**Background**

Builders of small packaging, pick-and-place and labelling machines need a compact AC servo motor with built-in position feedback. Its heavier rotor must keep belt and screw axes steady. A separate drive feeds it and also handles stopping, so no holding brake is needed. The maker builds small electric motors, with its own pressing, machining and winding shops.

**Goals**

- 400 W: 1.27 N m at 3000 rpm continuously, 4.45 N m peak, 6000 rpm top speed, both directions.
- Rotor inertia at least 0.35 kg cm².
- Absolute angle within a turn at power-up, true to 2 arc minutes, sent over RS-485 at 2.5 Mbit/s.
- Shaft load 245 N radially at the middle of its free end and 74 N axially, either way. Calculated bearing life at least 20,000 h at 3000 rpm.

**Constraints**

- 30,000 motors a year.
- Mounting: 60 mm square flange, pilot 50 h7 by 3 mm, four M5 socket screws on a 70 mm circle, put in from behind the flange.
- Shaft 14 h6, ending 30 mm ahead of the mounting face, with 27 mm for a hub, a 5 x 5 x 20 key and an M4 end thread.
- At most 95 mm long behind the mounting face. Cable entries may rise at most 17 mm above the flange's edge.
- Mass at most 1.25 kg without leads.
- Drive output: three-phase 220 V, 2.75 A rated, 10.2 A peak.
- Air at 40 °C, no fan, bolted to an aluminium plate of 250 x 250 x 6 mm.
- IP67, except for the plugs, which sit in a cabinet. Each lead must withstand a 60 N pull.
- The press shop pierces and blanks. Any other press stroke must be added and proved first.

## Design

## What the ratings ask of 95 mm

Rated power is 1.27 N m × 314 rad/s = 399 W. The radial load acts 16.5 mm ahead of the mounting face. With bearing centres 8.5 and 62 mm behind it, the front bearing carries 245 × 78.5/53.5 = 360 N and the rear one 115 N.

Length is scarce: seal, two bearings, magnetic core, coil ends and encoder stand in line. Inertia pulls the same way as length, because torque grows with rotor diameter squared and inertia with its fourth power. A short, wide rotor suits both.

| Choice | Taken | Alternative | Why it loses |
|---|---|---|---|
| Rotor | 35 mm wide, 30.1 mm stack | 30 mm wide, about 41 mm stack | Body grows to about 95 mm; inertia falls to about 0.3 kg cm² |
| Winding | One coil a tooth, 12 slots, 10 poles | Coils spanning several teeth | Coil ends cross and need more length |
| Coil making | Separate tooth segments | Needle through the slot mouth | The needle's lane takes room that copper fills |
| Body | Extruded length between two shields | One deep die-cast cup | 1.5° of draft over 54 mm is 1.4 mm, beside a 2 mm wall |
| Encoder | Reflective optical disc | Magnet and chip on the axis | Typical errors of tenths of a degree exceed 2 arc minutes |

## Torque from a 30 mm stack

The air gap is 0.4 mm. Rated torque needs a shear of 1.27/(2π × 0.0177² × 0.0301) = 21 kPa in the gap, and peak torque 75 kPa. N50SH magnets and a well-filled slot are chosen for that. Each tooth has 58 turns of 0.5 mm wire; copper fills about 45% of its slot room. The estimate is 1.29 N m at 2.75 A and 4.46 N m at 10.2 A with the magnets at 100 °C. The peak has almost no margin: a stack 0.2 mm short, which the dies allow, gives 4.43 N m, so a sheet or two must be added.

Twelve slots and ten poles give a cogging period of 360/60 = 6°. Two magnet rows therefore stand 3° apart. One rotor sheet serves both: its tab sits 1.5° off a pole, and the second pack is turned over.

At 6000 rpm a 3.05 g magnet pulls outward with about 19 N, or 0.16 MPa on its bond. A 0.15 mm steel sleeve surrounds them all.

Inertia adds up from magnets 0.15, core 0.12, balance rings 0.07 and the rest 0.06: about 0.40 kg cm².

## Getting heat out without a fan

Rated current means 2.75/0.196 = 14 A/mm², which is high. Epoxy fills the slots and buries the coil ends, so heat has a solid path to the housing and flange. The housing is shrunk on the stator with 0.08 mm of interference. Aluminium outgrows steel by about 0.05 mm at 100 °C, so 0.03 mm remains.

Losses are estimated at 66 W, with the housing at 90 to 100 °C on the specified plate.

## Bearings, shaft and the path to the flange

A 6202 locates the shaft between a collar and a circlip. A steel retainer holds its outer ring. The 6000 at the rear floats against a wave washer that presses with 38 N. It sits inside the ring-shaped connection board, so the two share length.

In the worst pull the front bearing sees 74 + 38 = 112 N axially. Its equivalent load is 0.56 × 360 + 1.95 × 112 = 420 N. With a 7.65 kN rating, life is (7650/420)³ million turns, or 34,000 h at 3000 rpm.

Shaft bending is 245 × 25/331 = 18.5 MPa in the front bearing. The circlip's groove governs: 245 × 19.5/287 = 16.6 MPa, or about 50 with a notch factor of 3, against some 250 for C45 in reversed bending. Peak torque puts 636 N on the key, or 18 MPa on the hub's side.

Four M3 tie screws clamp the housing between the shields. To pass 4.45 N m by friction at about 29 mm radius, with a coefficient of 0.15, they need 256 N each, which is light for M3. The body is a cross of four lobes, leaving about 0.5 mm beside each M5 head.

## Pieces and how they are made

| Piece | Material | Process and its demand |
|---|---|---|
| Shields, encoder cover | A380 | Die-cast with draft; seats and spigots turned |
| Housing | 6063-T6 | Extruded with a constant section; bored, milled, drilled |
| Stator and rotor sheets, 86 each | M270-35A, 0.35 mm | Stamped, bonded |
| Shaft | C45 | Turned, milled, hardened at the seal, ground |
| Bearing retainer | S355 | Stamped, tapped |
| Magnet sleeve | 304 | Sawn from drawn tube |
| Balance rings | C360 brass | Turned; holes take putty |
| Encoder hub | 6061-T6 | Turned in one chucking |
| Coil-end insulators | PA6-GF30 | Moulded |
| Encoder base | PPS-GF40 | Moulded, with board pegs |
| Cable caps | PBT-GF30 | Moulded, walls leaning 4° |
| Gaskets, grommet, elbow, bushes | NBR | Moulded |
| Slot liners, label | Polyester film | Die-cut |
| Connection and encoder boards | FR4 | Etched |

Bought parts include bearings, seals, magnets, screws, code disc, reader chip and plugs.

## Reading the angle

The hub sits on a 1:10 cone at the shaft's tail, so it has no radial play. The disc is centred to 0.005 mm under a camera before bonding. At the 17 mm track radius that is 0.005/17 rad, or 1 arc minute. The board is to store a correction measured on each finished motor, but its controller, memory and RS-485 driver aren't in the model yet. No correction covers the rear bearing's 0.02 mm of seat play, by which a shaft load can shift the disc: 0.02/17 rad is 4 arc minutes. Heat opens the aluminium seat by nearly as much again, so a closer fit won't cure it; a second, opposite reader is needed. The reader stands 1.5 mm from the disc.

## Keeping water out and leads in

O-rings seal both housing joints and the encoder cover; the tie screws lie outside them. The shaft seal runs on 15 mm, at 4.7 m/s at top speed. Small O-rings seal the retainer screws, which pass through the pilot. Each cap has a beaded gasket.

A hexagonal sleeve is crimped on each lead. The caps hold it against pull and twist. A rib in the power cap takes a push; at the encoder lead the rubber elbow passes it to the rear shield. The three phase cores run unbroken to the connection board. The earth core has its own screw and 20 mm more slack, so it is strained last.

## Order of assembly and service

1. Stack and bond the stator, part it into segments, wind them and close the ring.
2. Warm the housing and slide in the stator, steered by a pin.
3. Solder in the phase cores, fit the power cap and pot the winding.
4. Build the rotor, balance it, and press it into the front shield's bearing. Fit the circlip from the front.
5. Guide the rotor into the stator on a fixture, add the rear shield and tie screws, then press in the oil seal.
6. Fit the encoder and close the cover.
7. Plug in the encoder lead through the cover's window and screw down its cap.

The encoder lead can be replaced by removing its cap. The power lead cannot, because its joints are under resin.

## Check against the brief

| Target | Verdict |
|---|---|
| 1.27 N m rated, 4.45 N m peak, at the drive's currents | To be tested; estimates 1.29 and 4.46, but 4.43 with a short stack |
| 6000 rpm on 220 V | To be tested; back EMF estimated at 175 V; phase order sets the direction |
| Inertia 0.35 kg cm² | Met: about 0.40 |
| Angle within 2 arc minutes | Open: disc centring leaves 1, but bearing play can add 4, and more when hot |
| RS-485 at 2.5 Mbit/s | Not shown; driver to be chosen, then tested |
| Shaft loads, 20,000 h | Met for calculated fatigue life: 34,000 h; grease life to be tested |
| Flange and shaft interfaces | Met: flange 60, pilot 50 h7 × 3, 5.5 mm holes on 70; shaft 14 h6 × 30 with 27 for the hub, key 5 × 5 × 20, M4 |
| Length 95 mm | Met: 84 |
| Cable entries 17 mm above flange | Met: 14.3 at the encoder cap's hood |
| Mass 1.25 kg | To be weighed; 1.0 nominal, about 1.1 by summing the pieces |
| 40 °C air, no fan | To be tested |
| IP67, 60 N lead pull | To be tested |
| 30,000 a year | Open: tooling suits it, but one press stroke must first be added and proved |

Weak spots still open:

- Encoder parts bear 105 °C, close to the housing's estimated temperature. The controller is to warn at 100 °C; the board's temperature at rated load must be worked out before release.
- Polyester liners and NBR seals also need a heat-life test. The shaft seal's lip runs hotter than the housing and must change to FKM.
- Parting the stator needs cuts that are lanced and pushed back flat. The press shop must add and prove that stroke.
- The power cap's screw holes open into the housing, so thread locker must seal them.

design.py (build123d, millimetres) builds the pieces and their assembly, and ends with product, the parts list, where each made piece names the folder of its shop programs. Its other words: bodies: what moves as one, the first standing still; joins: how the copies of a body hold; joints: a tree, each at 0 in the pose drawn; cables: drawn only; order: each copy with the way it comes from, and how far; show: about six seconds of the product at work; stands: false if it is held, hung or bolted down; mounted: what a wall, door or bench holds; in_place: wound, tied or threaded where it sits; carries: the load of its use; yearly: how many are made in a year; spec: the ratings, loads, sizes and flows of such a product; drives: what moves each axis; tools: tool points with their payload. Part 1 of 2:

FILE: design.py
"""AC servo motor: 60 mm flange, 400 W at 3000 rpm, 12 slots and 10 poles, optical absolute encoder, no brake.

Depths (..._AT) run rearward from the mounting face. In the round pieces z is the motor's axis, rearward, and y is up.
"""

import math
from functools import cache

from build123d import *


# Mounting faces of the 60 mm servo frame: pilot 50 h7, four holes for M5, shaft 14 h6, key to DIN 6885
SIDE, FLANGE, FLANGE_R = 60, 7.5, 5
BOLT_CIRCLE, BOLT_HOLE = 70, 5.5
PILOT_D, PILOT_H = 50, 3
PILOT_LEAD_D, PILOT_LEAD_H = 48.6, 1
SHAFT_D, SHAFT_OUT, SEAL_RAMP = 14, 30, 0.6  # a hub goes on 27 deep; the ramp up to the seal's track lies inside the pilot
KEY_W, KEY_L, KEYWAY_DEPTH, KEY_FIT = 5, 20, 3, 0.02  # keyway P9
END_THREAD, END_MOUTH, END_THREAD_L = 4, 4.8, 15  # depth

# Body: a cross of four lobes, relieved for the heads of the mounting screws
LOBE_W, LOBE_R, RELIEF_AT = 39.6, 2, 30.2
HOUSING_END, REAR_FLANGE, BODY_L = 61.5, 4.5, 84
COVER_AT = HOUSING_END + REAR_FLANGE
HOUSING_L, COVER_L = HOUSING_END - FLANGE, BODY_L - COVER_AT
CORNER_NOTCH_AT, CORNER_NOTCH_W = 77, 6
LABEL_L, LABEL_W, LABEL_T, LABEL_R, LABEL_AT, LABEL_UP = 41, 24, 0.15, 1.5, 40.3, 2.5
CORNER_SCREW, CORNER_HOLE, CORNER_X, CORNER_Y = 3, 3.4, 26.3, 16.1
TIE_L, TIE_SINK_D, TIE_SINK, TIE_THREAD_L = 60, 5.8, 3.1, 6.1  # the screws enter 4.0 to 5.2 of 5.35 full thread
COVER_SCREW_L, TIP_ROOM = 16, 1.5
DOWEL, DOWEL_D, DOWEL_L, DOWEL_HOLE = (27.7, -12.2), 2, 10, 2.2  # a spring pin in each shield lets shields and cover go on one way only
FRONT_DOWEL_IN, DOWEL_ROOM = 4.5, 0.5
FRONT_DOWEL_OUT, REAR_DOWEL_OUT = DOWEL_L - FRONT_DOWEL_IN, (DOWEL_L - REAR_FLANGE) / 2

# Die castings and fits
STOCK, DRAFT_OUT, DRAFT_IN, CAST_R = 0.5, 1.5, 3.5, 0.8
LEAD_IN, SPIGOT_PLAY, SHRINK_FIT, PRESS_FIT = 0.3, 0.05, 0.08, 0.03  # the housing still grips the stator at 100 C
FRONT_BORE, STATOR_BORE, COVER_BORE, EXTRUDED_BORE = 55, 56, 54, 54
SPIGOT_L, SPIGOT_WALL, TAP_RUN_OUT = 3, 2, 0.8
CORD, GROOVE_W, GROOVE_DEPTH = 1, 1.4, 0.8  # O-rings, squeezed 20%

# Front bearing 6202 on k5 in H7, with circlip DIN 471 and oil seal
SEAL_D, SEAL_W = 26, 5
FRONT_BEARING, FRONT_BEARING_AT, BEARING_FIT = (15, 35, 11), 3, 0.006  # bore, outside, width
RETAINER_AT = FRONT_BEARING_AT + FRONT_BEARING[2]
SEAL_RIB_D, FRONT_BOSS_D, FRONT_BOSS_CLEAR, FRONT_POCKET_AT = 23.6, 40, 25.1, 2.5
CLAMP_GAP = 0.15  # the retainer still bears on a bearing that is 0.12 under its width
CLIP_T, CLIP_GROOVE_D, CLIP_GROOVE_W = 1, 14.3, 1.1
FACE_SCREW_R, FACE_SINK_D, FACE_SINK = 21.7, 5, 3.3
FACE_SCREW, FACE_SCREW_L, FACE_HOLE, FACE_BOSS_D = 2.5, 16, 2.7, 6.6  # at 0.5 N m each head presses its flat seat with 125 MPa at most
FACE_GROOVE_D, FACE_GROOVE = 5, 0.65  # an O-ring round each screw between boss and retainer, squeezed 20%
RETAINER_T, RETAINER_BORE, RETAINER_D, RETAINER_EAR_D = 2.5, 30, 41, 8.6

# Rear bearing 6000 on k5, floating in G6 against a wave washer
REAR_BEARING, REAR_BEARING_AT = (10, 26, 8), 58  # bore, outside, width
CREEP_RING_AT = 62  # an O-ring in the seat keeps the outer ring from creeping round
REAR_SEAT_PLAY, WAVE_H, WAVE_T, WAVE_D, WAVE_BORE = 0.02, 1, 0.3, 25.4, 20
WAVE_AT = REAR_BEARING_AT + REAR_BEARING[2]
REAR_BOSS_D, REAR_BOSS_AT, REAR_WEB, REAR_WEB_AT, REAR_HOLE_D = 29.6, 57.5, 2.5, 64.5, 16
COVER_WALL, COVER_ROOM_D, COVER_DRAFT, COVER_EDGE_R = 2, 53, 1.2, 0.8

# Stator: four coils a phase in star, 1.7 ohm. With the magnets at 100 C the shaft gives 1.29 N m at the rated current and 4.46 N m at the peak.
# Its losses, about 66 W when hot, leave through potting, housing and flange. On an aluminium plate of 250 x 250 x 6 in air of 40 C the housing reaches 90 to 100 C.
VOLTS, RATED_AMPS, PEAK_AMPS = 220, 2.75, 10.2
# The dies stack to a height, 97% of it steel, and add or drop sheets as gauge and varnish ask: the stator to 0.2 either way, a rotor pack to 0.35 over
SLOTS, SHEETS, SHEET_T, STACK_AT = 12, 86, 0.35, 23.1
STACK_L = SHEETS * SHEET_T
STACK_END = STACK_AT + STACK_L
AIR_BORE, TOOTH_W, SLOT_MOUTH, SLOT_R = 35.8, 4.2, 2.6, 0.5
SHOE_ROOT, SLOT_FLOOR = 18.65, 25.3  # from the axis, along a tooth
PARTING_GAP, PARTING_WEB, PARTING_VEE = 0.02, 0.3, 0.4  # between the twelve segments
BACK_GROOVE_W, BACK_GROOVE_FLOOR = 3.2, 27
STATOR_TURN = -12.5  # the groove then lies under the earth screw, and a slot under the phase leads
PIN_D, PIN_L, PIN_AT = 3, 4, 36.5  # goes in first, and steers the stator by that groove while the housing is hot
LINER_T, LINER_OUT, LINER_FLAP, LINER_PLAY = 0.2, 1.5, 3.2, 0.05
SADDLE_H, SADDLE_R, CHEEK_T, INNER_CHEEK_W, OUTER_CHEEK_W, CHEEK_R = 1.7, 0.35, 0.9, 6.6, 8.4, 2.5  # end insulators
# Each segment is wound by itself on a spindle. Its six layers have places for 11, 10, 11, 10, 11 and 7 turns of the thickest wire of grade 2.
WIRE_D, ENAMEL_D, TURNS, LAYERS = 0.5, 0.566, 58, 6
COIL_T, COIL_END = ENAMEL_D * (1 + (LAYERS - 1) * math.sqrt(3) / 2), ENAMEL_D * LAYERS  # nested in the slot; crossing at the ends
CHEEK_H = SADDLE_H + COIL_END
# Coils, pins and connection board are all cast in resin under vacuum, with resin or film between them and earthed metal.
POTTING_SKIN, POTTING_BORE, POTTING_NECK, POTTING_END_D, POTTING_END = 1, 36.2, 31.6, 50.6, 64

# Connection board on the coils' terminal pins, and the ways in for phases and earth
RING_AT, RING_T, RING_D, RING_BORE = 60.8, 1.2, 48.8, 32.6
TERMINAL_R, TERMINAL_D, TERMINAL_L, TERMINAL_OUT, COIL_HOLE = 17.7, 1, 7.5, 0.7, 1.3
POST_R, POST_FOOT, POST_W = 16.3, 1.2, 1.6  # the block that holds the pins stands over the rotor's end
PHASE_R, PHASE_STEP, PHASE_HOLE = 23, 10.6, 1.1  # 2.6 of creepage between the phases' pads
LEAD_SLOT_X, LEAD_SLOT_W, LEAD_SLOT_L, LEAD_SLOT_R, LEAD_SLOT_AT = 1.2, 7.6, 4.6, 2.1, 54.1
EARTH_X, EARTH_AT, EARTH_SCREW, EARTH_SCREW_L, LUG_T, LOCK_T = -6, 50.4, 3, 4, 0.5, 0.8
LUG_REACH, LUG_RISE, LUG_BARREL, LUG_ANGLE = 4.6, 25, 4, -27

# Rotor: two rows of crowned magnets, half a cogging period apart
POLES, STAGGER, CORE_D, CORE_BORE, RIB_W, RIB_H = 10, 3, 28, 16, 0.7, 0.6
TAB_W, TAB_H, TAB_PLAY, CORE_KEYWAY_DEPTH = 3, 0.9, 0.05, 1.1
MAGNET_L, MAGNET_T, MAGNET_EDGE, MAGNET_ANGLE = 14.95, 3.25, 2.8, 32.5
ROTOR_D, SLEEVE_T, SLEEVE_L = 35, 0.15, 29.7
BALANCE_HOLES, BALANCE_HOLE_D = 10, 2.5
BALANCE_BORE = 15.98  # reamed H7; brass grows more than the shaft, and the rings still grip it at 110 C
FRONT_RING, REAR_RING = (34, 5.5), (30, 2.8)  # outside, width; the rear one runs 1.5 clear of the shield's boss
COLLAR_D, REAR_SHOULDER_D, TAIL_D, TAIL_END, TAIL_THREAD, TAIL_MOUTH, TAIL_THREAD_L = 19, 13, 7, 71.6, 3, 3.6, 8
TAIL_AT, TAIL_TAPER = WAVE_AT + 0.8, 1 / 10  # the encoder's hub seats on this cone without play

# Encoder: one chip lights the disc with its own regulated LED and reads the reflection. It bears 0.4 of error in gap and track.
# All its parts bear 105 C or more, and the controller warns the drive at 100 C.
BASE_AT = COVER_AT + SPIGOT_L
BASE_D, BASE_WALL, BASE_H, BASE_LIP, BASE_PLAY, BASE_POST_D = 50, 1.5, 5.6, 1.2, 0.1, 5
BASE_SCREW_R, BASE_SCREW_L, SMALL_SCREW, SMALL_SCREW_L, SMALL_HOLE = 22.9, 10, 2, 12, 2.3
PEG_D, PEG_H, PEG_HOLE, PEG_POST_D = 1.5, 1.6, 1.6, 3  # two pegs locate the board
HUB_D, HUB_FLANGE_D, HUB_FLANGE_T, HUB_AT, HUB_DRAW, HUB_SCREW_L = 11, 18, 1.2, 67.5, 0.4, 8
DISC_D, DISC_T, DISC_AT, DISC_PLAY, TRACK_R = 39, 1, 71.2, 0.2, 17
ARRAY_W, ARRAY_T = 5, 0.9  # 1.5 from the disc
BOARD_AT = BASE_AT + BASE_H
BOARD_D, BOARD_T, BOARD_BORE, BOARD_HOLE = 50.6, 1.2, 7, 2.2
SOCKET_W, SOCKET_L, SOCKET_H, WAYS, PLUG_W, PLUG_OUT, PLUG_FIT = 8, 5.35, 3.2, 6, 7, 1.8, 0.04  # Molex Pico-Clasp, 1 mm pitch
SOCKET_UP = 21.2  # right under the window, through which the plug goes in after the cover
WINDOW_W, WINDOW_L, WINDOW_R, WINDOW_AT = 9, 4.6, 1.6, BOARD_AT + BOARD_T + SOCKET_H / 2
BUSH_WALL, SIGNAL_BUSH_H, POWER_BUSH_H = 0.9, 5.8, 1.9

# Cable caps; x and y as in the whole motor
CAP_DRAFT, CAP_R, CAP_EDGE_R, NOTCH_W = 4, 2, 0.8, 4.6
CAP_WALL, CAP_ROOF, SKIRT, COLUMN_W = 2, 1.7, 0.8, 7.2
GASKET_T, GASKET_ROOM, GASKET_W, GASKET_PLAY, GASKET_BEAD = 1.4, 1.1, 1.2, 0.05, 0.45
POWER_W, POWER_L, POWER_H, POWER_AT, NOSE_W, NOSE_L = 22.5, 30, 12.3, 43.5, 9.6, 2.3
POWER_SCREW_X, POWER_SEAT, POWER_SLOT_W, POWER_CABLE_UP, POWER_CABLE_D = 8.6, 9.4, 8, 5.8, 6.5
SIGNAL_W, SIGNAL_L, SIGNAL_H, SIGNAL_AT = 24.4, 14.6, 11.8, 75.6
SIGNAL_SCREW_X, SIGNAL_SCREW_Y, SIGNAL_SEAT, SIGNAL_CABLE_D = 9.4, 4.5, 8.8, 5.5
PAD_W, PAD_H, PAD_END = 27.6, 1.7, 83.1
ELBOW_X, ELBOW_OUT, HOOD_D, HOOD_H = 7.2, 4, 10.8, 12.6
ELBOW_UP, ELBOW_D, ELBOW_H, ELBOW_BORE, ELBOW_FOOT_D, HOOD_PLAY = 3.7, 7.4, 4.5, 3, 3, 0.2
SIGNAL_SLOT_W, JACKET_UP, SIGNAL_THREAD_L = 5.4, 2.3, 3.8
GRIP, GROMMET_LIP, GROMMET_FLANGE = 0.3, 0.6, 1.4  # rubber's oversize, and the flange behind the wall
NECK = CAP_WALL + 0.7
BULKHEAD_AT, BULKHEAD_T, RIB_T, RIB_FOOT = NECK + GROMMET_FLANGE, 1.4, 1.2, 3  # from the cap's nose
# A sleeve is crimped to a hexagon on each jacket; its cap holds it against pull, push and twist
POWER_CLAMP, SIGNAL_CLAMP, CLAMP_PLAY, CRIMP = (7.8, 4), (6.6, 2.8), 0.1, 0.6  # across flats, length
CLAMP_AT = BULKHEAD_AT + BULKHEAD_T + CLAMP_PLAY
CORE_WIRE_D, CORE_PITCH, CORE_ROW, SIGNAL_WIRE_D, JACKET_END = 1.3, 2.6, 1.6, 0.7, 38.6

HALF = SIDE / 2
UPRIGHT = (Align.CENTER, Align.CENTER, Align.MIN)
SLOT_STEP = 360 / SLOTS


def polar(radius, angle):
    return radius * math.cos(math.radians(angle)), radius * math.sin(math.radians(angle))


def turn(point, angle):
    c, s = polar(1, angle)
    return point[0] * c - point[1] * s, point[0] * s + point[1] * c


def slope(angle):
    return math.tan(math.radians(angle))


BOLTS = [polar(BOLT_CIRCLE / 2, 45 + 90 * k) for k in range(4)]
TIES = [turn((CORNER_X, CORNER_Y), 90 * k) for k in range(4)]
COVER_SCREWS = [turn((CORNER_X, -CORNER_Y), 90 * k) for k in range(4)]
FACE_ANGLES = [90 + 120 * k for k in range(3)]
FACE_SCREWS = [polar(FACE_SCREW_R, a) for a in FACE_ANGLES]
BASE_SCREWS = [polar(BASE_SCREW_R, a) for a in (30, 150, 265)]  # uneven, so that the base fits one way only
PEGS = [polar(BASE_SCREW_R, a) for a in (200, 335)]
COIL_PINS = [polar(TERMINAL_R, SLOT_STEP * (k / 2 - 0.25)) for k in range(2 * SLOTS)]
PHASE_ANGLES = [90 + SLOT_STEP / 2 + PHASE_STEP * k for k in (-1, 0, 1)]
PHASE_PADS = [polar(PHASE_R, a) for a in PHASE_ANGLES]


# Sketches that several pieces share

def profile(*points):
    """Half of a round piece's section, from (radius, z) or (radius, z, fillet)."""
    with BuildSketch(Plane.XZ) as half:
        Polygon(*[p[:2] for p in points], align=None)
        for r, z, radius in (p for p in points if len(p) == 3):
            fillet(half.vertices().sort_by_distance((r, z, 0))[0], radius)
    return half.sketch


def lobed(z=0):
    """The body's outline."""
    edge = LOBE_W / 2
    waist = RELIEF_AT * math.sqrt(2) - edge
    quarter = [(HALF, -edge), (HALF, edge), (waist, edge), (edge, waist)]
    with BuildSketch(Plane.XY.offset(z)) as outline:
        Polygon(*[turn(p, 90 * k) for k in range(4) for p in quarter], align=None)
        fillet(outline.vertices(), LOBE_R)
    return outline.sketch


def spigot(bore, root, way):
    """Section of a spigot for that bore, from its tip to the flange, with the O-ring's groove at its root."""
    r, floor, tip = (bore - SPIGOT_PLAY) / 2, bore / 2 - GROOVE_DEPTH, root + way * SPIGOT_L
    return [(r - LEAD_IN, tip), (r, tip - way * LEAD_IN), (r, root + way * GROOVE_W), (floor, root + way * GROOVE_W), (floor, root)]


def slot_outline():
    """A stator slot about +y. Shoe and floor stand square to the tooth, so that the wire runs in freely."""
    c, s = polar(1, SLOT_STEP / 2)
    tip = (SHOE_ROOT - s * SLOT_MOUTH / 2) / c
    right = [(SLOT_MOUTH / 2, tip), *(turn((-TOOTH_W / 2, r), -SLOT_STEP / 2) for r in (SHOE_ROOT, SLOT_FLOOR))]
    corners = [*right, (0, SLOT_FLOOR / c), *((-x, y) for x, y in right[::-1])]
    with BuildSketch() as slot:
        with BuildLine():
            FilletPolyline(*corners, radius=SLOT_R)
            Line(corners[-1], corners[0])
        make_face()
        with Locations((0, tip)):
            Rectangle(SLOT_MOUTH, 4)
    return slot.sketch


# Frame

@cache
def front_casting():
    pocket_out, boss_top, spigot_top = FRONT_BORE / 2 - SPIGOT_WALL, RETAINER_AT + STOCK, FLANGE + SPIGOT_L + STOCK
    seat_r, seal_r, rib_r = FRONT_BEARING[1] / 2 - STOCK, SEAL_D / 2 - STOCK, SEAL_RIB_D / 2 - STOCK
    seat_at, seal_at, nose = FRONT_BEARING_AT + STOCK, SEAL_W - PILOT_H - STOCK, -PILOT_H - STOCK
    with BuildPart() as casting:
        with BuildSketch(Plane.XY.offset(-STOCK)):
            RectangleRounded(SIDE, SIDE, FLANGE_R)
        extrude(amount=FLANGE + 2 * STOCK, taper=DRAFT_OUT)
        revolve(profile((0, nose), (PILOT_D / 2 + STOCK, nose), (PILOT_D / 2 + STOCK + 0.2, 0), (FRONT_BORE / 2 + STOCK + 0.2, FLANGE), (FRONT_BORE / 2 + STOCK, spigot_top), (0, spigot_top)), Axis.Z)
        revolve(profile((0, FRONT_POCKET_AT), (pocket_out - (spigot_top + 1 - FRONT_POCKET_AT) * slope(DRAFT_IN), FRONT_POCKET_AT, CAST_R), (pocket_out, spigot_top + 1), (0, spigot_top + 1)), Axis.Z, mode=Mode.SUBTRACT)
        boss_foot = FRONT_BOSS_D / 2 + (boss_top - FRONT_POCKET_AT) * slope(DRAFT_IN)
        revolve(profile((0, 0), (boss_foot + 2, 0), (boss_foot + 2, FRONT_POCKET_AT), (boss_foot, FRONT_POCKET_AT, CAST_R), (FRONT_BOSS_D / 2, boss_top), (0, boss_top)), Axis.Z)
        with Locations(*[(x, y, 0) for x, y in FACE_SCREWS]):
            Cone(FACE_BOSS_D / 2 + boss_top * slope(DRAFT_IN), FACE_BOSS_D / 2, boss_top, align=UPRIGHT)
        with BuildSketch():
            with PolarLocations(FACE_SCREW_R + FACE_BOSS_D / 2, 3, FACE_ANGLES[0]):
                Rectangle(FACE_BOSS_D - 1, FACE_BOSS_D + 0.5)
        extrude(amount=FLANGE + SPIGOT_L - STOCK, taper=DRAFT_IN)
        revolve(profile((0, nose), (seal_r, nose), (seal_r - 0.3, seal_at, 0.5), (rib_r, seal_at), (rib_r - 0.2, seat_at), (seat_r - 0.3, seat_at, CAST_R), (seat_r + 0.2, boss_top), (0, boss_top)), Axis.Z, mode=Mode.SUBTRACT)
        with Locations(*[(x, y, FLANGE / 2) for x, y in BOLTS]):
            Cone(BOLT_HOLE / 2 - 0.8, BOLT_HOLE / 2 - 0.3, FLANGE + 2 * STOCK, mode=Mode.SUBTRACT)
    return casting.part


FRONT_NOSE = [(PILOT_LEAD_D / 2, -PILOT_H), (PILOT_D / 2, PILOT_LEAD_H - PILOT_H), (PILOT_D / 2, 0)]
SEAL_SEAT = [(SEAL_D / 2 + LEAD_IN, -PILOT_H), (SEAL_D / 2, LEAD_IN - PILOT_H), (SEAL_D / 2, SEAL_W - PILOT_H), (SEAL_RIB_D / 2, SEAL_W - PILOT_H)]
FRONT_BOSS_END = RETAINER_AT - CLAMP_GAP
FRONT_SEAT = [(FRONT_BEARING[1] / 2 + 0.5, FRONT_BOSS_END), (FRONT_BEARING[1] / 2, FRONT_BOSS_END - 0.5), (FRONT_BEARING[1] / 2, FRONT_BEARING_AT), (SEAL_RIB_D / 2, FRONT_BEARING_AT)]


def make_front_shield():
    tip = FLANGE + SPIGOT_L
    with BuildPart() as shield:
        add(front_casting())
        revolve(profile((0, -5), (0, 20), (SIDE, 20), (SIDE, FLANGE), *spigot(FRONT_BORE, FLANGE, 1)[::-1], (FRONT_BOSS_CLEAR, tip), (FRONT_BOSS_CLEAR, FRONT_BOSS_END),
                        *FRONT_SEAT, *SEAL_SEAT[::-1], *FRONT_NOSE, (SIDE, 0), (SIDE, -5)), Axis.Z, mode=Mode.SUBTRACT)
        with Locations(*BOLTS):
            Hole(BOLT_HOLE / 2)
        with Locations(*[(x, y, FLANGE) for x, y in TIES]):
            Hole(CORNER_SCREW / 2, TIE_THREAD_L)
        with Locations(*[Location((x, y, -PILOT_H), (180, 0, 0)) for x, y in FACE_SCREWS]):
            CounterBoreHole(FACE_HOLE / 2, FACE_SINK_D / 2, FACE_SINK)
        with Locations(*[(x, y, FRONT_BOSS_END) for x, y in FACE_SCREWS]):
            Hole(FACE_GROOVE_D / 2, FACE_GROOVE)
        with Locations((*DOWEL, FLANGE)):
            Hole(DOWEL_D / 2, FRONT_DOWEL_IN)
        with BuildSketch(Plane.XY.offset(-PILOT_H)):
            with PolarLocations(FACE_SCREW_R, 3, FACE_ANGLES[0]):
                Rectangle(FACE_SINK_D, FACE_SINK_D, align=(Align.MIN, Align.CENTER))
        extrude(amount=PILOT_LEAD_H, mode=Mode.SUBTRACT)
    return shield.part


HOUSING_BORE = [(STATOR_BORE / 2 + LEAD_IN, HOUSING_L), (STATOR_BORE / 2, HOUSING_L - 2 * LEAD_IN), (STATOR_BORE / 2, STACK_AT - FLANGE),
                (FRONT_BORE / 2, STACK_AT - FLANGE), (FRONT_BORE / 2, 2 * LEAD_IN), (FRONT_BORE / 2 + LEAD_IN, 0)]


def make_housing():
    with BuildPart() as housing:
        extrude(lobed(), HOUSING_L)
        revolve(profile((0, HOUSING_L), *HOUSING_BORE, (0, 0)), Axis.Z, mode=Mode.SUBTRACT)
        with Locations(*TIES):
            Hole(CORNER_HOLE / 2)
        with Locations(*[(x, y, HOUSING_L) for x, y in COVER_SCREWS]):
            Hole(CORNER_HOLE / 2, TIP_ROOM)
        with Locations(DOWEL):
            Hole(DOWEL_HOLE / 2, FRONT_DOWEL_OUT + DOWEL_ROOM)
        with Locations((*DOWEL, HOUSING_L)):
            Hole(DOWEL_HOLE / 2, REAR_DOWEL_OUT + DOWEL_ROOM)
        top = Plane((0, HALF, -FLANGE), x_dir=(-1, 0, 0), z_dir=(0, 1, 0))
        with BuildSketch(top):
            with Locations((LEAD_SLOT_X, LEAD_SLOT_AT)):
                RectangleRounded(LEAD_SLOT_W, LEAD_SLOT_L, LEAD_SLOT_R)
            with Locations((-POWER_SCREW_X, POWER_AT), (POWER_SCREW_X, POWER_AT)):
                Circle(SMALL_SCREW / 2)
            with Locations((EARTH_X, EARTH_AT)):
                Circle(EARTH_SCREW / 2)
        extrude(amount=-6, mode=Mode.SUBTRACT)
        with Locations(Plane((0, 0, PIN_AT - FLANGE), z_dir=(*polar(1, 90 + STATOR_TURN), 0))):
            Cylinder(PIN_D / 2, SIDE, align=UPRIGHT, mode=Mode.SUBTRACT)
    return housing.part


REAR_TOP, REAR_SEAT_FLOOR = BASE_AT - HOUSING_END, WAVE_AT + WAVE_H - HOUSING_END
REAR_BOSS_END, REAR_SEAT_R = REAR_BOSS_AT - HOUSING_END, (REAR_BEARING[1] + REAR_SEAT_PLAY) / 2
REAR_SEAT = [(REAR_SEAT_R + 0.5, REAR_BOSS_END), (REAR_SEAT_R, REAR_BOSS_END + 0.5), (REAR_SEAT_R, REAR_SEAT_FLOOR), (REAR_HOLE_D / 2, REAR_SEAT_FLOOR)]


@cache
def rear_casting():
    front, back, boss_end, web = -SPIGOT_L - STOCK, REAR_TOP + STOCK, REAR_BOSS_END - STOCK, REAR_WEB_AT - HOUSING_END
    boss_r, front_in, back_in = REAR_BOSS_D / 2, STATOR_BORE / 2 - SPIGOT_WALL, COVER_BORE / 2 - SPIGOT_WALL
    front_out, back_out = STATOR_BORE / 2 + STOCK, COVER_BORE / 2 + STOCK
    with BuildPart() as casting:
        extrude(lobed(-STOCK), REAR_FLANGE + 2 * STOCK)
        draft(casting.faces().group_by(Axis.Z)[1], Plane.XY, DRAFT_OUT)
        Hole(COVER_BORE / 2)
        revolve(profile((REAR_HOLE_D / 2 - STOCK, back), (REAR_HOLE_D / 2 - STOCK - 0.2, REAR_SEAT_FLOOR - STOCK), (REAR_SEAT_R - STOCK - 0.4, REAR_SEAT_FLOOR - STOCK, CAST_R), (REAR_SEAT_R - STOCK + 0.2, boss_end),
                        (boss_r, boss_end), (boss_r + 0.5, web, CAST_R), (front_in - 0.2, web, CAST_R), (front_in + 0.2, front + 1.4), (front_in + 1.5, front), (front_out, front), (front_out + 0.2, 0),
                        (back_out + 0.3, REAR_FLANGE), (back_out, back), (back_in + 0.3, back), (back_in, web + REAR_WEB, CAST_R), (boss_r + 0.4, web + REAR_WEB, CAST_R), (boss_r, back)), Axis.Z)
        with Locations(*[(x, y, web + 1) for x, y in BASE_SCREWS]):
            Cone(BASE_POST_D / 2 + 0.6, BASE_POST_D / 2 + 0.1, back - web - 1, align=UPRIGHT)
    return casting.part


def make_rear_shield():
    with BuildPart() as shield:
        add(rear_casting())
        revolve(profile((0, -8), (0, 12), (SIDE, 12), (SIDE, REAR_FLANGE), *spigot(COVER_BORE, REAR_FLANGE, 1)[::-1], (REAR_HOLE_D / 2 + LEAD_IN, REAR_TOP), (REAR_HOLE_D / 2, REAR_TOP - LEAD_IN),
                        *REAR_SEAT[::-1], (20, REAR_BOSS_END), (20, -SPIGOT_L), *spigot(STATOR_BORE, 0, -1), (SIDE, 0), (SIDE, -8)), Axis.Z, mode=Mode.SUBTRACT)
        with Locations((0, 0, CREEP_RING_AT - HOUSING_END)):
            Cylinder(REAR_BEARING[1] / 2 + GROOVE_DEPTH, GROOVE_W, mode=Mode.SUBTRACT)
        with Locations(*[(x, y, REAR_FLANGE) for x, y in TIES]):
            CounterBoreHole(CORNER_HOLE / 2, TIE_SINK_D / 2, TIE_SINK)
        with Locations(*COVER_SCREWS):
            Hole(CORNER_SCREW / 2)
        with Locations(*BASE_SCREWS):
            Hole(SMALL_SCREW / 2)
        with Locations(DOWEL):
            Hole(DOWEL_D / 2)
    return shield.part


COVER_MOUTH = [(COVER_BORE / 2 + LEAD_IN, 0), (COVER_BORE / 2, 2 * LEAD_IN), (COVER_BORE / 2, SPIGOT_L + STOCK), (COVER_BORE / 2 - 1, SPIGOT_L + STOCK + 1)]
SIGNAL_CORNERS = [(-SIGNAL_SCREW_X, -SIGNAL_SCREW_Y), (-SIGNAL_SCREW_X, SIGNAL_SCREW_Y), (SIGNAL_SCREW_X, SIGNAL_SCREW_Y)]  # the lead takes the fourth
SIGNAL_SCREWS = [(x, SIGNAL_AT + y) for x, y in SIGNAL_CORNERS]
CORNER_SEAT = CORNER_NOTCH_AT - COVER_AT


@cache
def cover_casting():
    floor, room_r = COVER_L - COVER_WALL, COVER_ROOM_D / 2
    with BuildPart() as casting:
        extrude(lobed(-STOCK), COVER_L + STOCK)
        draft(casting.faces().group_by(Axis.Z)[1], Plane.XY, COVER_DRAFT)
        fillet(casting.edges().group_by(Axis.Z)[-1], COVER_EDGE_R)
        with BuildSketch(Plane.XY.offset(-STOCK)):
            with Locations((0, HALF + PAD_H + STOCK + 0.3)):
                Rectangle(PAD_W + 0.4, 5, align=(Align.CENTER, Align.MAX))
        extrude(amount=PAD_END - COVER_AT + STOCK, taper=DRAFT_OUT)
        revolve(profile((0, -STOCK), (room_r, -STOCK), (room_r - (floor + STOCK) * slope(2.5), floor, CAST_R), (0, floor)), Axis.Z, mode=Mode.SUBTRACT)
        with BuildSketch(Plane.XY.offset(CORNER_SEAT)):
            for k, at in enumerate(COVER_SCREWS):
                with Locations(Location(at, 90 * k)):
                    with Locations((5 - CORNER_NOTCH_W / 2, CORNER_NOTCH_W / 2 - 5)):
                        RectangleRounded(10, 10, CORNER_NOTCH_W / 2)
        extrude(amount=COVER_L - CORNER_SEAT, taper=-DRAFT_IN, mode=Mode.SUBTRACT)
        with Locations(*[(x, y, -STOCK) for x, y in TIES]):
            Cone(2.1, 1.3, 12, align=UPRIGHT, mode=Mode.SUBTRACT)
    return casting.part


def make_encoder_cover():
    with BuildPart() as cover:
        add(cover_casting())
        revolve(profile((0, -2), (SIDE, -2), (SIDE, 0), *COVER_MOUTH, (0, COVER_MOUTH[-1][1])), Axis.Z, mode=Mode.SUBTRACT)
        with Locations(*COVER_SCREWS):
            Hole(CORNER_HOLE / 2)
        with Locations(DOWEL):
            Hole(DOWEL_HOLE / 2, REAR_DOWEL_OUT + DOWEL_ROOM)
        pad = Plane((0, HALF + PAD_H, -COVER_AT), x_dir=(-1, 0, 0), z_dir=(0, 1, 0))
        split(bisect_by=pad, keep=Keep.BOTTOM)
        with BuildSketch(pad):
            with Locations((0, WINDOW_AT)):
                RectangleRounded(WINDOW_W, WINDOW_L, WINDOW_R)
        extrude(amount=-8, mode=Mode.SUBTRACT)
        with BuildSketch(pad):
            with Locations(*SIGNAL_SCREWS):
                Circle(SMALL_SCREW / 2)
        extrude(amount=-SIGNAL_THREAD_L, mode=Mode.SUBTRACT)
    return cover.part


def retainer_outline():
    with BuildSketch() as outline:
        Circle(RETAINER_D / 2)
        with Locations(*FACE_SCREWS):
            Circle(RETAINER_EAR_D / 2)
        fillet([v for v in outline.vertices() if len([e for e in outline.edges() if e.distance_to(v) < 1e-6]) == 2], 2)
    return outline.sketch


def make_bearing_retainer():
    with BuildPart() as retainer:
        extrude(retainer_outline(), RETAINER_T)
        Hole(RETAINER_BORE / 2)
        with Locations(*FACE_SCREWS):
            Hole(FACE_SCREW / 2)
    return retainer.part


def make_label():
    with BuildPart() as label:
        with BuildSketch():
            RectangleRounded(LABEL_L, LABEL_W, LABEL_R)
        extrude(amount=LABEL_T)
    return label.part


# Stator

def parting(shift=0.0):
    """The cut between two segments along +x, from outside the sheet to the web at the slot's floor; its vee locates one in the other."""
    web = SLOT_FLOOR / polar(1, SLOT_STEP / 2)[0] + PARTING_WEB
    vee = (web + STATOR_BORE / 2) / 2
    return [(STATOR_BORE / 2 + 0.3, shift), (vee + PARTING_VEE, shift), (vee, shift + PARTING_VEE), (vee - PARTING_VEE, shift), (web, shift)]


def make_stator_lamination():
    """Twelve segments that hang together by thin webs. The bonded stack is snapped apart there; the teeth are wound one by one and set together again in the same order."""
    with BuildPart() as sheet:
        with BuildSketch():
            Circle((STATOR_BORE + SHRINK_FIT) / 2)
            Circle(AIR_BORE / 2, mode=Mode.SUBTRACT)
            with Locations((0, BACK_GROOVE_FLOOR + 2)):
                RectangleRounded(BACK_GROOVE_W, 4, 0.3, mode=Mode.SUBTRACT)
            with PolarLocations(0, SLOTS, SLOT_STEP / 2):
                add(slot_outline(), mode=Mode.SUBTRACT)
                Polygon(*parting(PARTING_GAP / 2), *parting(-PARTING_GAP / 2)[::-1], align=None, mode=Mode.SUBTRACT)
        extrude(amount=SHEET_T)
    return sheet.part


def half_slot(inset=0.0):
    """The room for one side of the coil on the tooth along +x: its corners at the slot's mouth, the shoe, the floor and the slot's middle."""
    inner, outer, flank = SHOE_ROOT + inset, SLOT_FLOOR - inset, TOOTH_W / 2 + inset
    middle = lambda x: x * slope(SLOT_STEP / 2) - (LINER_PLAY + inset) / polar(1, SLOT_STEP / 2)[0]
    return [(inner, middle(inner)), (inner, flank), (outer, flank), (outer, middle(outer))]


def liner_path():
    corners, (x, y) = half_slot(), polar(LINER_FLAP, SLOT_STEP / 2)
    return [(corners[0][0] + x, corners[0][1] + y), *corners, (corners[-1][0] - x, corners[-1][1] - y)]


LINER_L = STACK_L + 2 * LINER_OUT


@cache
def make_slot_liner():
    """Wraps one side of a coil and stands out of the stack at both ends. Its two flaps fold over the finished coil: they shut the slot's mouth and part the phases."""
    with BuildPart() as liner:
        with BuildSketch():
            with BuildLine():
                FilletPolyline(*liner_path(), radius=SLOT_R)
                offset(amount=LINER_T, side=Side.LEFT)
            make_face()
        extrude(amount=LINER_L / 2, both=True)
    return liner.part


def cheek(width, bore, start, end, foot=0.0, corner=CHEEK_R):
    """An upright wall across the tooth, with round upper corners; its inner edge follows the bore."""
    with BuildPart() as silhouette:
        with BuildSketch(Plane.YZ):
            RectangleRounded(width - 0.1, 2 * CHEEK_H, corner)
        extrude(amount=HALF)
    with BuildPart() as wall:
        with BuildSketch(Plane.XY.offset(foot)):
            with Locations((start, 0)):
                Rectangle(end - start, width, align=(Align.MIN, Align.CENTER))
            Circle(bore / 2, mode=Mode.SUBTRACT)
        extrude(amount=CHEEK_H - foot, taper=0.6)
        add(silhouette.part, mode=Mode.INTERSECT)
    return wall.part


@cache
def make_front_insulator():
    """A saddle on one end of a tooth, between its two liners, with a cheek at each end."""
    with BuildPart() as insulator:
        with BuildSketch(Plane.YZ.offset(SHOE_ROOT - 0.2)):
            RectangleRounded(TOOTH_W, 2 * SADDLE_H, SADDLE_R)
            split(bisect_by=Plane.XZ, keep=Keep.BOTTOM)
        extrude(amount=SLOT_FLOOR - SHOE_ROOT + 0.4)
        add(cheek(INNER_CHEEK_W, AIR_BORE, POST_R, SHOE_ROOT))
        add(cheek(OUTER_CHEEK_W, AIR_BORE, SLOT_FLOOR, SLOT_FLOOR + CHEEK_T))
    return insulator.part


TERMINAL_AT = RING_AT + RING_T + TERMINAL_OUT - TERMINAL_L


def make_terminal_pin():
    """Pointed, so that it finds its hole in the board from 0.45 off."""
    r = TERMINAL_D / 2
    with BuildPart() as pin:
        revolve(profile((0, 0), (r - 0.15, 0), (r, 0.3), (r, TERMINAL_L - 0.6), (r - LEAD_IN, TERMINAL_L), (0, TERMINAL_L)), Axis.Z)
    return pin.part


def terminal_pair():
    return [Pos(x, y, TERMINAL_AT - STACK_END) * make_terminal_pin() for x, y in COIL_PINS[:2]]


def rear_insulator_body():
    """Its inner cheek grows into a block for the coil's two terminal pins, with a post between them on which the connection board lies."""
    with BuildPart() as insulator:
        add(make_front_insulator())
        add(cheek(INNER_CHEEK_W + 0.6, 2 * POST_R, 0.9 * POST_R, SHOE_ROOT - 0.1, POST_FOOT, 0.3))
        with BuildSketch(Plane.XY.offset(CHEEK_H)):
            with Locations((TERMINAL_R - 0.2, 0)):
                Rectangle(POST_W, POST_W)
        extrude(amount=RING_AT - STACK_END - CHEEK_H, taper=0.6)
    return insulator.part


@cache
def make_rear_insulator():
    """Moulded round its two pins."""
    with BuildPart() as insulator:
        add(rear_insulator_body())
        add(terminal_pair(), mode=Mode.SUBTRACT)
    return insulator.part


WRAP_AT, WRAP_D, WRAP_H = STACK_L / 2 + CHEEK_H + 0.1, TERMINAL_D + 2 * WIRE_D, 3 * WIRE_D


@cache
def make_coil():
    """Coils 1, 3, 4, 6, 8 and 11 run one way round, the other six the other way; each end is wrapped three times round its pin and soldered. The turns are one body"""
    mouth, shoe, floor, _ = half_slot(LINER_T)
    top = floor[1] + COIL_T
    with BuildPart() as coil:
        with BuildSketch() as section:
            Polygon(mouth, shoe, floor, (floor[0], top), (mouth[0] + (top - mouth[1]) / slope(SLOT_STEP / 2), top), align=None)
            fillet(section.vertices(), SLOT_R - LINER_T)
        with BuildLine(Plane.YZ.offset(shoe[0])):
            y, z = shoe[1], STACK_L / 2 + SADDLE_H
            FilletPolyline((y, 0), (y, z), (-y, z), (-y, 0), radius=SADDLE_R)
        sweep()
        mirror(about=Plane.XY)
        for x, y in COIL_PINS[:2]:
            reach = shoe[0] + WIRE_D - x
            with Locations((x, y, WRAP_AT)):
                Cylinder(WRAP_D / 2, WRAP_H, align=UPRIGHT)
                Box(reach, WIRE_D, WIRE_D, align=(Align.MIN, Align.CENTER, Align.MIN))
                Cylinder(TERMINAL_D / 2, WRAP_H, align=UPRIGHT, mode=Mode.SUBTRACT)
            with Locations((x + reach, y, WRAP_AT + WIRE_D)):
                Box(WIRE_D, WIRE_D, COIL_T, align=(Align.MIN, Align.CENTER, Align.MAX))
    return coil.part


def make_potting():
    """Fills the slots and buries coil ends, pins and board; only the three insulated cores come out of it."""
    middle, half = STACK_AT + STACK_L / 2, STACK_L / 2
    end, back, inside, neck, rim = half + CHEEK_H, POTTING_END - middle, POTTING_BORE / 2, POTTING_NECK / 2, POTTING_END_D / 2
    with BuildPart() as potting:
        revolve(profile((inside, -end - POTTING_SKIN), (FRONT_BORE / 2, -end - POTTING_SKIN), (FRONT_BORE / 2, -half), (STATOR_BORE / 2, -half), (STATOR_BORE / 2, end), (rim + 1.5, end), (rim, end + 1.5),
                        (rim, back), (neck, back), (neck, half + POST_FOOT), (inside, half + POST_FOOT)), Axis.Z)
        with BuildSketch():
            Circle(HALF)
            with PolarLocations(0, SLOTS, SLOT_STEP / 2):
                add(slot_outline(), mode=Mode.SUBTRACT)
        extrude(amount=half, both=True, mode=Mode.SUBTRACT)
        with Locations((0, 0, RING_AT - middle)):
            add(make_ring(RING_BORE, RING_D, RING_T), mode=Mode.SUBTRACT)
        for k in range(3):
            add(at(middle, STATOR_TURN).inverse() * core_in_resin(k), mode=Mode.SUBTRACT)
        on_a_tooth = [make_slot_liner(), Rot(180, 0, 0) * make_slot_liner(), Pos(0, 0, -half) * Rot(180, 0, 0) * make_front_insulator(), Pos(0, 0, half) * rear_insulator_body(), make_coil(),
                      *[Pos(0, 0, half) * pin for pin in terminal_pair()]]
        for piece in on_a_tooth:
            with PolarLocations(0, SLOTS):
                add(piece, mode=Mode.SUBTRACT)
    return potting.part


def make_connection_board():
    with BuildPart() as board:
        Cylinder(RING_D / 2, RING_T, align=UPRIGHT)
        Hole(RING_BORE / 2)
        with Locations(*COIL_PINS):
            Hole(COIL_HOLE / 2)
        with Locations(*PHASE_PADS):
            Hole(PHASE_HOLE / 2)
    return board.part


# Rotor

CORE_AT, CORE_END = STACK_AT - FRONT_RING[1], STACK_END + REAR_RING[1] + 0.7
CLIP_AT = FRONT_BEARING_AT - CLIP_GROOVE_W
NOSE_R, SEAT_R, CORE_R, JOURNAL_R = SHAFT_D / 2, (FRONT_BEARING[0] + BEARING_FIT) / 2, (CORE_BORE + PRESS_FIT) / 2, (REAR_BEARING[0] + BEARING_FIT) / 2


def tail_r(depth):
    return (TAIL_D - TAIL_TAPER * (depth - TAIL_AT)) / 2


SHAFT_FRONT = [(NOSE_R - 0.5, -SHAFT_OUT), (NOSE_R, 0.5 - SHAFT_OUT), (NOSE_R, -PILOT_H), (SEAT_R, SEAL_RAMP - PILOT_H), (SEAT_R, RETAINER_AT),
               (COLLAR_D / 2 - LEAD_IN, RETAINER_AT), (COLLAR_D / 2, RETAINER_AT + LEAD_IN), (COLLAR_D / 2, CORE_AT)]
TAIL_CONE = [(tail_r(TAIL_END - LEAD_IN), TAIL_END - LEAD_IN), (TAIL_D / 2, TAIL_AT)]
SHAFT_REAR = [(tail_r(TAIL_END) - LEAD_IN, TAIL_END), *TAIL_CONE, (JOURNAL_R - LEAD_IN, TAIL_AT), (JOURNAL_R, WAVE_AT + 0.3), (JOURNAL_R, REAR_BEARING_AT),
              (REAR_SHOULDER_D / 2, REAR_BEARING_AT), (REAR_SHOULDER_D / 2, CORE_END + 0.8), (CORE_R - LEAD_IN, CORE_END + 0.8), (CORE_R, CORE_END), (CORE_R, CORE_AT), (COLLAR_D / 2, CORE_AT)]
CORE_KEYWAY_AT = STACK_AT - TAB_W / 2


def make_shaft():
    with BuildPart() as shaft:
        revolve(profile((0, -SHAFT_OUT), *SHAFT_FRONT, *SHAFT_REAR[-2::-1], (0, TAIL_END)), Axis.Z)
        revolve(profile((CLIP_GROOVE_D / 2, CLIP_AT), (COLLAR_D, CLIP_AT), (COLLAR_D, FRONT_BEARING_AT), (CLIP_GROOVE_D / 2, FRONT_BEARING_AT)), Axis.Z, mode=Mode.SUBTRACT)
        with Locations(Location((0, 0, -SHAFT_OUT), (180, 0, 0))):
            CounterSinkHole(END_THREAD / 2, END_MOUTH / 2, END_THREAD_L, 60)
        with Locations((0, 0, TAIL_END)):
            CounterSinkHole(TAIL_THREAD / 2, TAIL_MOUTH / 2, TAIL_THREAD_L, 60)
        with BuildSketch(Plane((0, NOSE_R - KEYWAY_DEPTH, -SHAFT_OUT), x_dir=(0, 0, 1), z_dir=(0, 1, 0))):
            SlotOverall(2 * KEY_L, KEY_W - KEY_FIT)
        extrude(amount=KEY_W, mode=Mode.SUBTRACT)
        with BuildSketch(Plane((0, CORE_BORE / 2 - CORE_KEYWAY_DEPTH, REAR_BEARING_AT), x_dir=(0, 0, 1), z_dir=(0, 1, 0))):
            SlotOverall(2 * (REAR_BEARING_AT - CORE_KEYWAY_AT), TAB_W)
        extrude(amount=TAB_W, mode=Mode.SUBTRACT)
    return shaft.part


def make_key():
    """Form AB, one end round; it lies along +x from its square end."""
    with BuildPart() as key:
        with BuildSketch():
            SlotOverall(2 * KEY_L, KEY_W)
            split(bisect_by=Plane.YZ)
        extrude(amount=KEY_W)
        chamfer([e for e in key.edges().filter_by(Plane.XY) if e.center().X > 1], 0.25)
    return key.part


def rotor_rim():
    with BuildSketch() as rim:
        Circle(CORE_D / 2)
        with PolarLocations(CORE_D / 2, POLES, 90 + 180 / POLES - STAGGER / 2):
            Rectangle(2 * RIB_H, RIB_W)
    return rim.sketch


def rotor_bore():
    with BuildSketch() as bore:
        Circle(CORE_BORE / 2)
        with Locations((0, CORE_BORE / 2)):
            RectangleRounded(TAB_W - TAB_PLAY, 2 * TAB_H, 0.2, mode=Mode.SUBTRACT)
    return bore.sketch


def make_rotor_lamination():
    """The die stacks these into bonded packs. The tab runs in the shaft's keyway and stands half the stagger off a pole, so the second pack, turned over, has the whole stagger."""
    with BuildPart() as sheet:
        extrude(rotor_rim(), SHEET_T)
        extrude(rotor_bore(), SHEET_T, mode=Mode.SUBTRACT)
    return sheet.part


def make_magnet():
    r, a = CORE_D / 2, MAGNET_ANGLE / 2
    with BuildPart() as magnet:
        with BuildSketch():
            with BuildLine():
                ThreePointArc(polar(r, -a), (r, 0), polar(r, a))
                Line(polar(r, a), polar(r + MAGNET_EDGE, a))
                ThreePointArc(polar(r + MAGNET_EDGE, a), (r + MAGNET_T, 0), polar(r + MAGNET_EDGE, -a))
                Line(polar(r + MAGNET_EDGE, -a), polar(r, -a))
            make_face()
        extrude(amount=MAGNET_L, dir=(0, 0, 1))
    return magnet.part


def make_magnet_sleeve():
    with BuildPart() as sleeve:
        Cylinder(ROTOR_D / 2, SLEEVE_L, align=UPRIGHT)
        Hole(ROTOR_D / 2 - SLEEVE_T)
    return sleeve.part


def balance_r(outside):
    return (outside + CORE_BORE) / 4


def balance_ring(outside, width):
    """Its holes take the balancing putty."""
    with BuildPart() as ring:
        Cylinder(outside / 2, width, align=UPRIGHT)
        Hole(BALANCE_BORE / 2)
        chamfer(ring.edges().filter_by(GeomType.CIRCLE), LEAD_IN)
        with PolarLocations(balance_r(outside), BALANCE_HOLES):
            Hole(BALANCE_HOLE_D / 2)
    return ring.part


def make_balance_ring():
    return balance_ring(*FRONT_RING)


def make_rear_balance_ring():
    return balance_ring(*REAR_RING)


# Encoder

def make_encoder_base():
    """Its lip centres it in the bore that is turned with the bearing's seat; it also keeps the shield's heat and the bearing's grease from disc and board."""
    r, lip_r, lean = BASE_D / 2, (REAR_HOLE_D - BASE_PLAY) / 2, BASE_H * slope(1)
    with BuildPart() as base:
        revolve(profile((lip_r - 1.2, BASE_WALL), (lip_r - 1.15, -BASE_LIP), (lip_r - LEAD_IN, -BASE_LIP), (lip_r, LEAD_IN - BASE_LIP), (lip_r, 0), (r, 0), (r - lean, BASE_H),
                        (r - BASE_WALL + lean, BASE_H), (r - BASE_WALL, BASE_WALL, 0.5)), Axis.Z)
        with Locations(*BASE_SCREWS):
            Cone(BASE_POST_D / 2 + lean, BASE_POST_D / 2, BASE_H, align=UPRIGHT)
        with Locations(*[(x, y, 0) for x, y in BASE_SCREWS]):
            Cone(SMALL_HOLE / 2, SMALL_HOLE / 2 + lean, BASE_H, align=UPRIGHT, mode=Mode.SUBTRACT)
        with Locations(*PEGS):
            Cone(PEG_POST_D / 2 + lean, PEG_POST_D / 2, BASE_H, align=UPRIGHT)
            Cylinder(PEG_D / 2, BASE_H + PEG_H, align=UPRIGHT)
        chamfer(base.edges().group_by(Axis.Z)[-1], LEAD_IN)
    return base.part


HUB_SEAT, HUB_DEPTH = DISC_AT + DISC_T - HUB_AT, TAIL_END + HUB_DRAW - HUB_AT
HUB_L = HUB_SEAT + HUB_FLANGE_T
HUB_CONE = [(tail_r(HUB_AT) + LEAD_IN, 0), (tail_r(HUB_AT + LEAD_IN), LEAD_IN), (tail_r(HUB_AT + HUB_DEPTH), HUB_DEPTH)]
HUB_OUTSIDE = [(HUB_D / 2 - LEAD_IN, 0), (HUB_D / 2, LEAD_IN), (HUB_D / 2, HUB_SEAT), (HUB_FLANGE_D / 2, HUB_SEAT), (HUB_FLANGE_D / 2, HUB_L)]


def make_encoder_hub():
    """The centre screw draws it onto the shaft's cone. Its flange carries the disc by the reflecting face, and so sets the gap."""
    with BuildPart() as hub:
        revolve(profile(*HUB_OUTSIDE, (CORNER_HOLE / 2, HUB_L), (CORNER_HOLE / 2, HUB_DEPTH), *HUB_CONE[::-1]), Axis.Z)
    return hub.part


def make_code_disc():
    """The play in its bore is room to adjust: with the hub turning on a master cone, the tracks are centred to 0.005 under a camera, and then the adhesive is cured by UV through the glass.
    That leaves about one arc minute; what the finished motor shows against a reference encoder goes into the board's memory as a correction."""
    with BuildPart() as disc:
        Cylinder(DISC_D / 2, DISC_T, align=UPRIGHT)
        Hole((HUB_D + DISC_PLAY) / 2)
    return disc.part


def make_plate(width, thickness):
    with BuildPart() as plate:
        Box(width, width, thickness, align=UPRIGHT)
    return plate.part


def make_encoder_board():
    with BuildPart() as board:
        Cylinder(BOARD_D / 2, BOARD_T, align=UPRIGHT)
        Hole(BOARD_BORE / 2)
        with Locations(*BASE_SCREWS):
            Hole(BOARD_HOLE / 2)
        with Locations(*PEGS):
            Hole(PEG_HOLE / 2)
    return board.part


def make_board_socket():
    """Its mouth looks along +y; two slots key the plug."""
    with BuildPart() as socket:
        Box(SOCKET_W, SOCKET_L, SOCKET_H, align=UPRIGHT)
        with Locations((0, 1.5, 0.6)):
            Box(PLUG_W - 0.8, SOCKET_L, 2, align=UPRIGHT, mode=Mode.SUBTRACT)
            Box(PLUG_W, SOCKET_L, 0.6, align=UPRIGHT, mode=Mode.SUBTRACT)
    return socket.part

def make_board_plug():
    with BuildPart() as plug:
        with Locations((0, 1.5, 0.6)):
            Box(PLUG_W - 0.8, SOCKET_L, 2, align=UPRIGHT)
            Box(PLUG_W + PLUG_FIT, SOCKET_L, 0.6, align=UPRIGHT)
        with Locations((0, (SOCKET_L + PLUG_OUT) / 2, 0.2)):
            Box(PLUG_W + PLUG_FIT, PLUG_OUT, SOCKET_H - 0.4, align=UPRIGHT)
    return plug.part


# Cable caps, with their gaskets and grommets: z up from the foot, y rearward

def power_plan(inset=0.0):
    x, y = POWER_W / 2, POWER_L / 2
    side = [(NOSE_W / 2, -y), (x, NOSE_L - y), (x, y - NOSE_L), (NOSE_W / 2, y)]
    with BuildSketch() as plan:
        Polygon(*side, *((-x, -y) for x, y in side), align=None)
        if inset:
            offset(amount=-inset)
        fillet(plan.vertices(), max(CAP_R - inset, 1))
    return plan.sketch


def signal_plan(inset=0.0):
    with BuildSketch() as plan:
        RectangleRounded(SIGNAL_W - 2 * inset, SIGNAL_L - 2 * inset, max(CAP_R - inset, 1))
    return plan.sketch


POWER = dict(plan=power_plan, height=POWER_H, screws=[(-POWER_SCREW_X, 0), (POWER_SCREW_X, 0)], seat=POWER_SEAT, slot=(0, -POWER_L / 2, POWER_CABLE_UP, POWER_SLOT_W))
SIGNAL = dict(plan=signal_plan, height=SIGNAL_H, screws=SIGNAL_CORNERS, seat=SIGNAL_SEAT, slot=(ELBOW_X, -SIGNAL_L / 2, ELBOW_UP, SIGNAL_SLOT_W))


def bays(screws, width, z=0):
    """A bay round each of a cap's screws, open to its side or to its corner."""
    with BuildSketch(Plane.XY.offset(z)) as outlines:
        for x, y in screws:
            with Locations((x + math.copysign(5, x), y + math.copysign(5, y) * bool(y))):
                if y:
                    RectangleRounded(10 + width, 10 + width, width / 2)
                else:
                    SlotCenterToCenter(10, width)
    return outlines.sketch


def arch(x, y, up, width, foot):
    """A doorway in the plane across y: round about the cable, with sides that lean in from its foot."""
    lean = (up - foot) * slope(2)
    with BuildSketch(Plane((x, y, 0), x_dir=(1, 0, 0), z_dir=(0, -1, 0))) as doorway:
        with BuildLine():
            Polyline((-width / 2, up), (-width / 2 - lean, foot), (width / 2 + lean, foot), (width / 2, up))
            ThreePointArc((width / 2, up), (0, up + width / 2), (-width / 2, up))
        make_face()
    return doorway.sketch


def cap_room(plan, height, screws, seat, slot):
    with BuildPart() as rebate:
        extrude(plan(SKIRT), GASKET_ROOM)
        extrude(bays(screws, NOTCH_W), GASKET_ROOM, mode=Mode.SUBTRACT)
    with BuildPart() as room:
        extrude(plan(CAP_WALL), height - CAP_ROOF, taper=CAP_DRAFT)
        extrude(bays(screws, COLUMN_W), height, taper=-1, mode=Mode.SUBTRACT)
        add(rebate.part)
        extrude(arch(slot[0], slot[1] - 1, *slot[2:], 0), -CAP_WALL - 2, mode=Mode.ADD)
    return room.part


def cap(plan, height, screws, seat, slot):
    with BuildPart() as shell:
        extrude(plan(), height, taper=CAP_DRAFT)
        fillet(shell.edges().group_by(Axis.Z)[-1], CAP_EDGE_R)
        extrude(bays(screws, NOTCH_W, seat), height - seat, taper=-2, mode=Mode.SUBTRACT)
        add(cap_room(plan, height, screws, seat, slot), mode=Mode.SUBTRACT)
        with Locations(*screws):
            Cone(SMALL_HOLE / 2 + 0.15, SMALL_HOLE / 2, seat, align=UPRIGHT, mode=Mode.SUBTRACT)
    return shell.part


def gasket(plan, screws, **_):
    """A ring with a round bead on top, drawn free; the cap's wall squeezes it by a fifth. It runs inside the screws."""
    bay = NOTCH_W + 2 * GASKET_PLAY
    with BuildSketch() as outside:
        add(plan(SKIRT + GASKET_PLAY))
        add(bays(screws, bay), mode=Mode.SUBTRACT)
        edges = outside.wire().order_edges()
        corners = [edge @ 0 for before, edge in zip([edges[-1], *edges], edges) if (before % 1).get_angle(edge % 0) > 30]
        fillet([outside.vertices().sort_by_distance(corner)[0] for corner in corners], 0.7)
    with BuildSketch() as inside:
        add(plan(SKIRT + GASKET_PLAY + GASKET_W))
        add(bays(screws, bay + 2 * GASKET_W), mode=Mode.SUBTRACT)
    with BuildPart() as ring:
        extrude(outside.sketch - inside.sketch, GASKET_T, dir=(0, 0, 1))
        fillet(ring.edges().group_by(Axis.Z)[-1], GASKET_BEAD)
    return ring.part


def make_power_cap():
    """A bulkhead keeps the grommet in its doorway and takes the pull of the cable clamp. Two ribs hold the clamp's flats against twist, and one behind it takes a push."""
    roof, nose, (flats, length) = POWER_H - CAP_ROOF, -POWER_L / 2, POWER_CLAMP
    with BuildPart() as shell:
        add(cap(**POWER))
        with BuildSketch(Plane.XY.offset(roof)):
            with Locations((0, nose + BULKHEAD_AT + BULKHEAD_T / 2)):
                Rectangle(POWER_W - 1.5 * CAP_WALL, BULKHEAD_T)
        extrude(amount=GASKET_ROOM - roof, taper=0.6)
        extrude(arch(0, nose + BULKHEAD_AT, POWER_CABLE_UP, POWER_CABLE_D + 0.4, 0), -BULKHEAD_T, mode=Mode.SUBTRACT)
        with BuildSketch(Plane.XY.offset(roof)):
            with Locations((0, nose + CLAMP_AT - BULKHEAD_T / 2)):
                with GridLocations(flats + RIB_T, 0, 2, 1):
                    Rectangle(RIB_T, length + BULKHEAD_T / 2 + 0.5, align=(Align.CENTER, Align.MIN))
        extrude(amount=RIB_FOOT - roof, taper=0.6)
        with Locations((0, nose + CLAMP_AT + length + CLAMP_PLAY, roof)):
            Box(flats + RIB_T, 1, roof - POWER_CABLE_UP - POWER_CABLE_D / 2 - 0.2, align=(Align.CENTER, Align.MIN, Align.MAX))
    return shell.part


HOOD_AT = (ELBOW_X, -SIGNAL_L / 2 - ELBOW_OUT)
SIGNAL_CLAMP_UP = ELBOW_UP + ELBOW_H


def hood_room():
    """Open below, for the elbow; above that a hexagon for the clamp, and the lead's hole in the roof."""
    x, y, up, width = SIGNAL["slot"]
    flats, length = SIGNAL_CLAMP
    with BuildPart() as room:
        with Locations(HOOD_AT):
            Cone(ELBOW_D / 2 + HOOD_PLAY + SIGNAL_CLAMP_UP * slope(1), ELBOW_D / 2 + HOOD_PLAY, SIGNAL_CLAMP_UP, align=UPRIGHT)
            Cylinder((SIGNAL_CABLE_D + HOOD_PLAY) / 2, HOOD_H, align=UPRIGHT)
        with BuildSketch(Plane.XY.offset(SIGNAL_CLAMP_UP)):
            with Locations(HOOD_AT):
                RegularPolygon((flats + CLAMP_PLAY) / 2, 6, major_radius=False, rotation=30)
        extrude(amount=length + CLAMP_PLAY)
        extrude(arch(x, HOOD_AT[1], up, width, 0), -ELBOW_OUT - CAP_WALL - 1)
    return room.part


def make_encoder_cap():
    """A stiff hood on its front shuts in the elbow. The hood's roof takes the lead's pull, the hole in it a side load, and the hexagon a twist."""
    with BuildPart() as hood:
        with Locations(HOOD_AT):
            Cone(HOOD_D / 2, HOOD_D / 2 - HOOD_H * slope(1.5), HOOD_H, align=UPRIGHT)
        fillet(hood.edges().group_by(Axis.Z)[-1], CAP_EDGE_R)
        with BuildSketch():
            with Locations(HOOD_AT):
                Rectangle(SIGNAL_W - 2 * ELBOW_X, ELBOW_OUT + CAP_R + 1, align=(Align.CENTER, Align.MIN))
        extrude(amount=SIGNAL_H - 1, taper=CAP_DRAFT)
    with BuildPart() as shell:
        add(cap(**SIGNAL))
        add(hood.part)
        add([cap_room(**SIGNAL), hood_room()], mode=Mode.SUBTRACT)
    return shell.part


def make_power_gasket():
    return gasket(**POWER)


def make_encoder_gasket():
    return gasket(**SIGNAL)


def make_power_grommet():
    """Fills the doorway in the cap's nose and closes on the cable; its flange lies behind the wall."""
    x, y, up, width = POWER["slot"]
    with BuildPart() as grommet:
        extrude(arch(x, y + 0.6, up, width + GRIP, GASKET_ROOM), 0.6 - NECK)
        extrude(arch(x, y + NECK, up, width + 2 * GROMMET_LIP, GASKET_ROOM), -GROMMET_FLANGE)
        with Locations(Plane((x, y, up), z_dir=(0, 1, 0))):
            Hole((POWER_CABLE_D - GRIP) / 2)
    return grommet.part
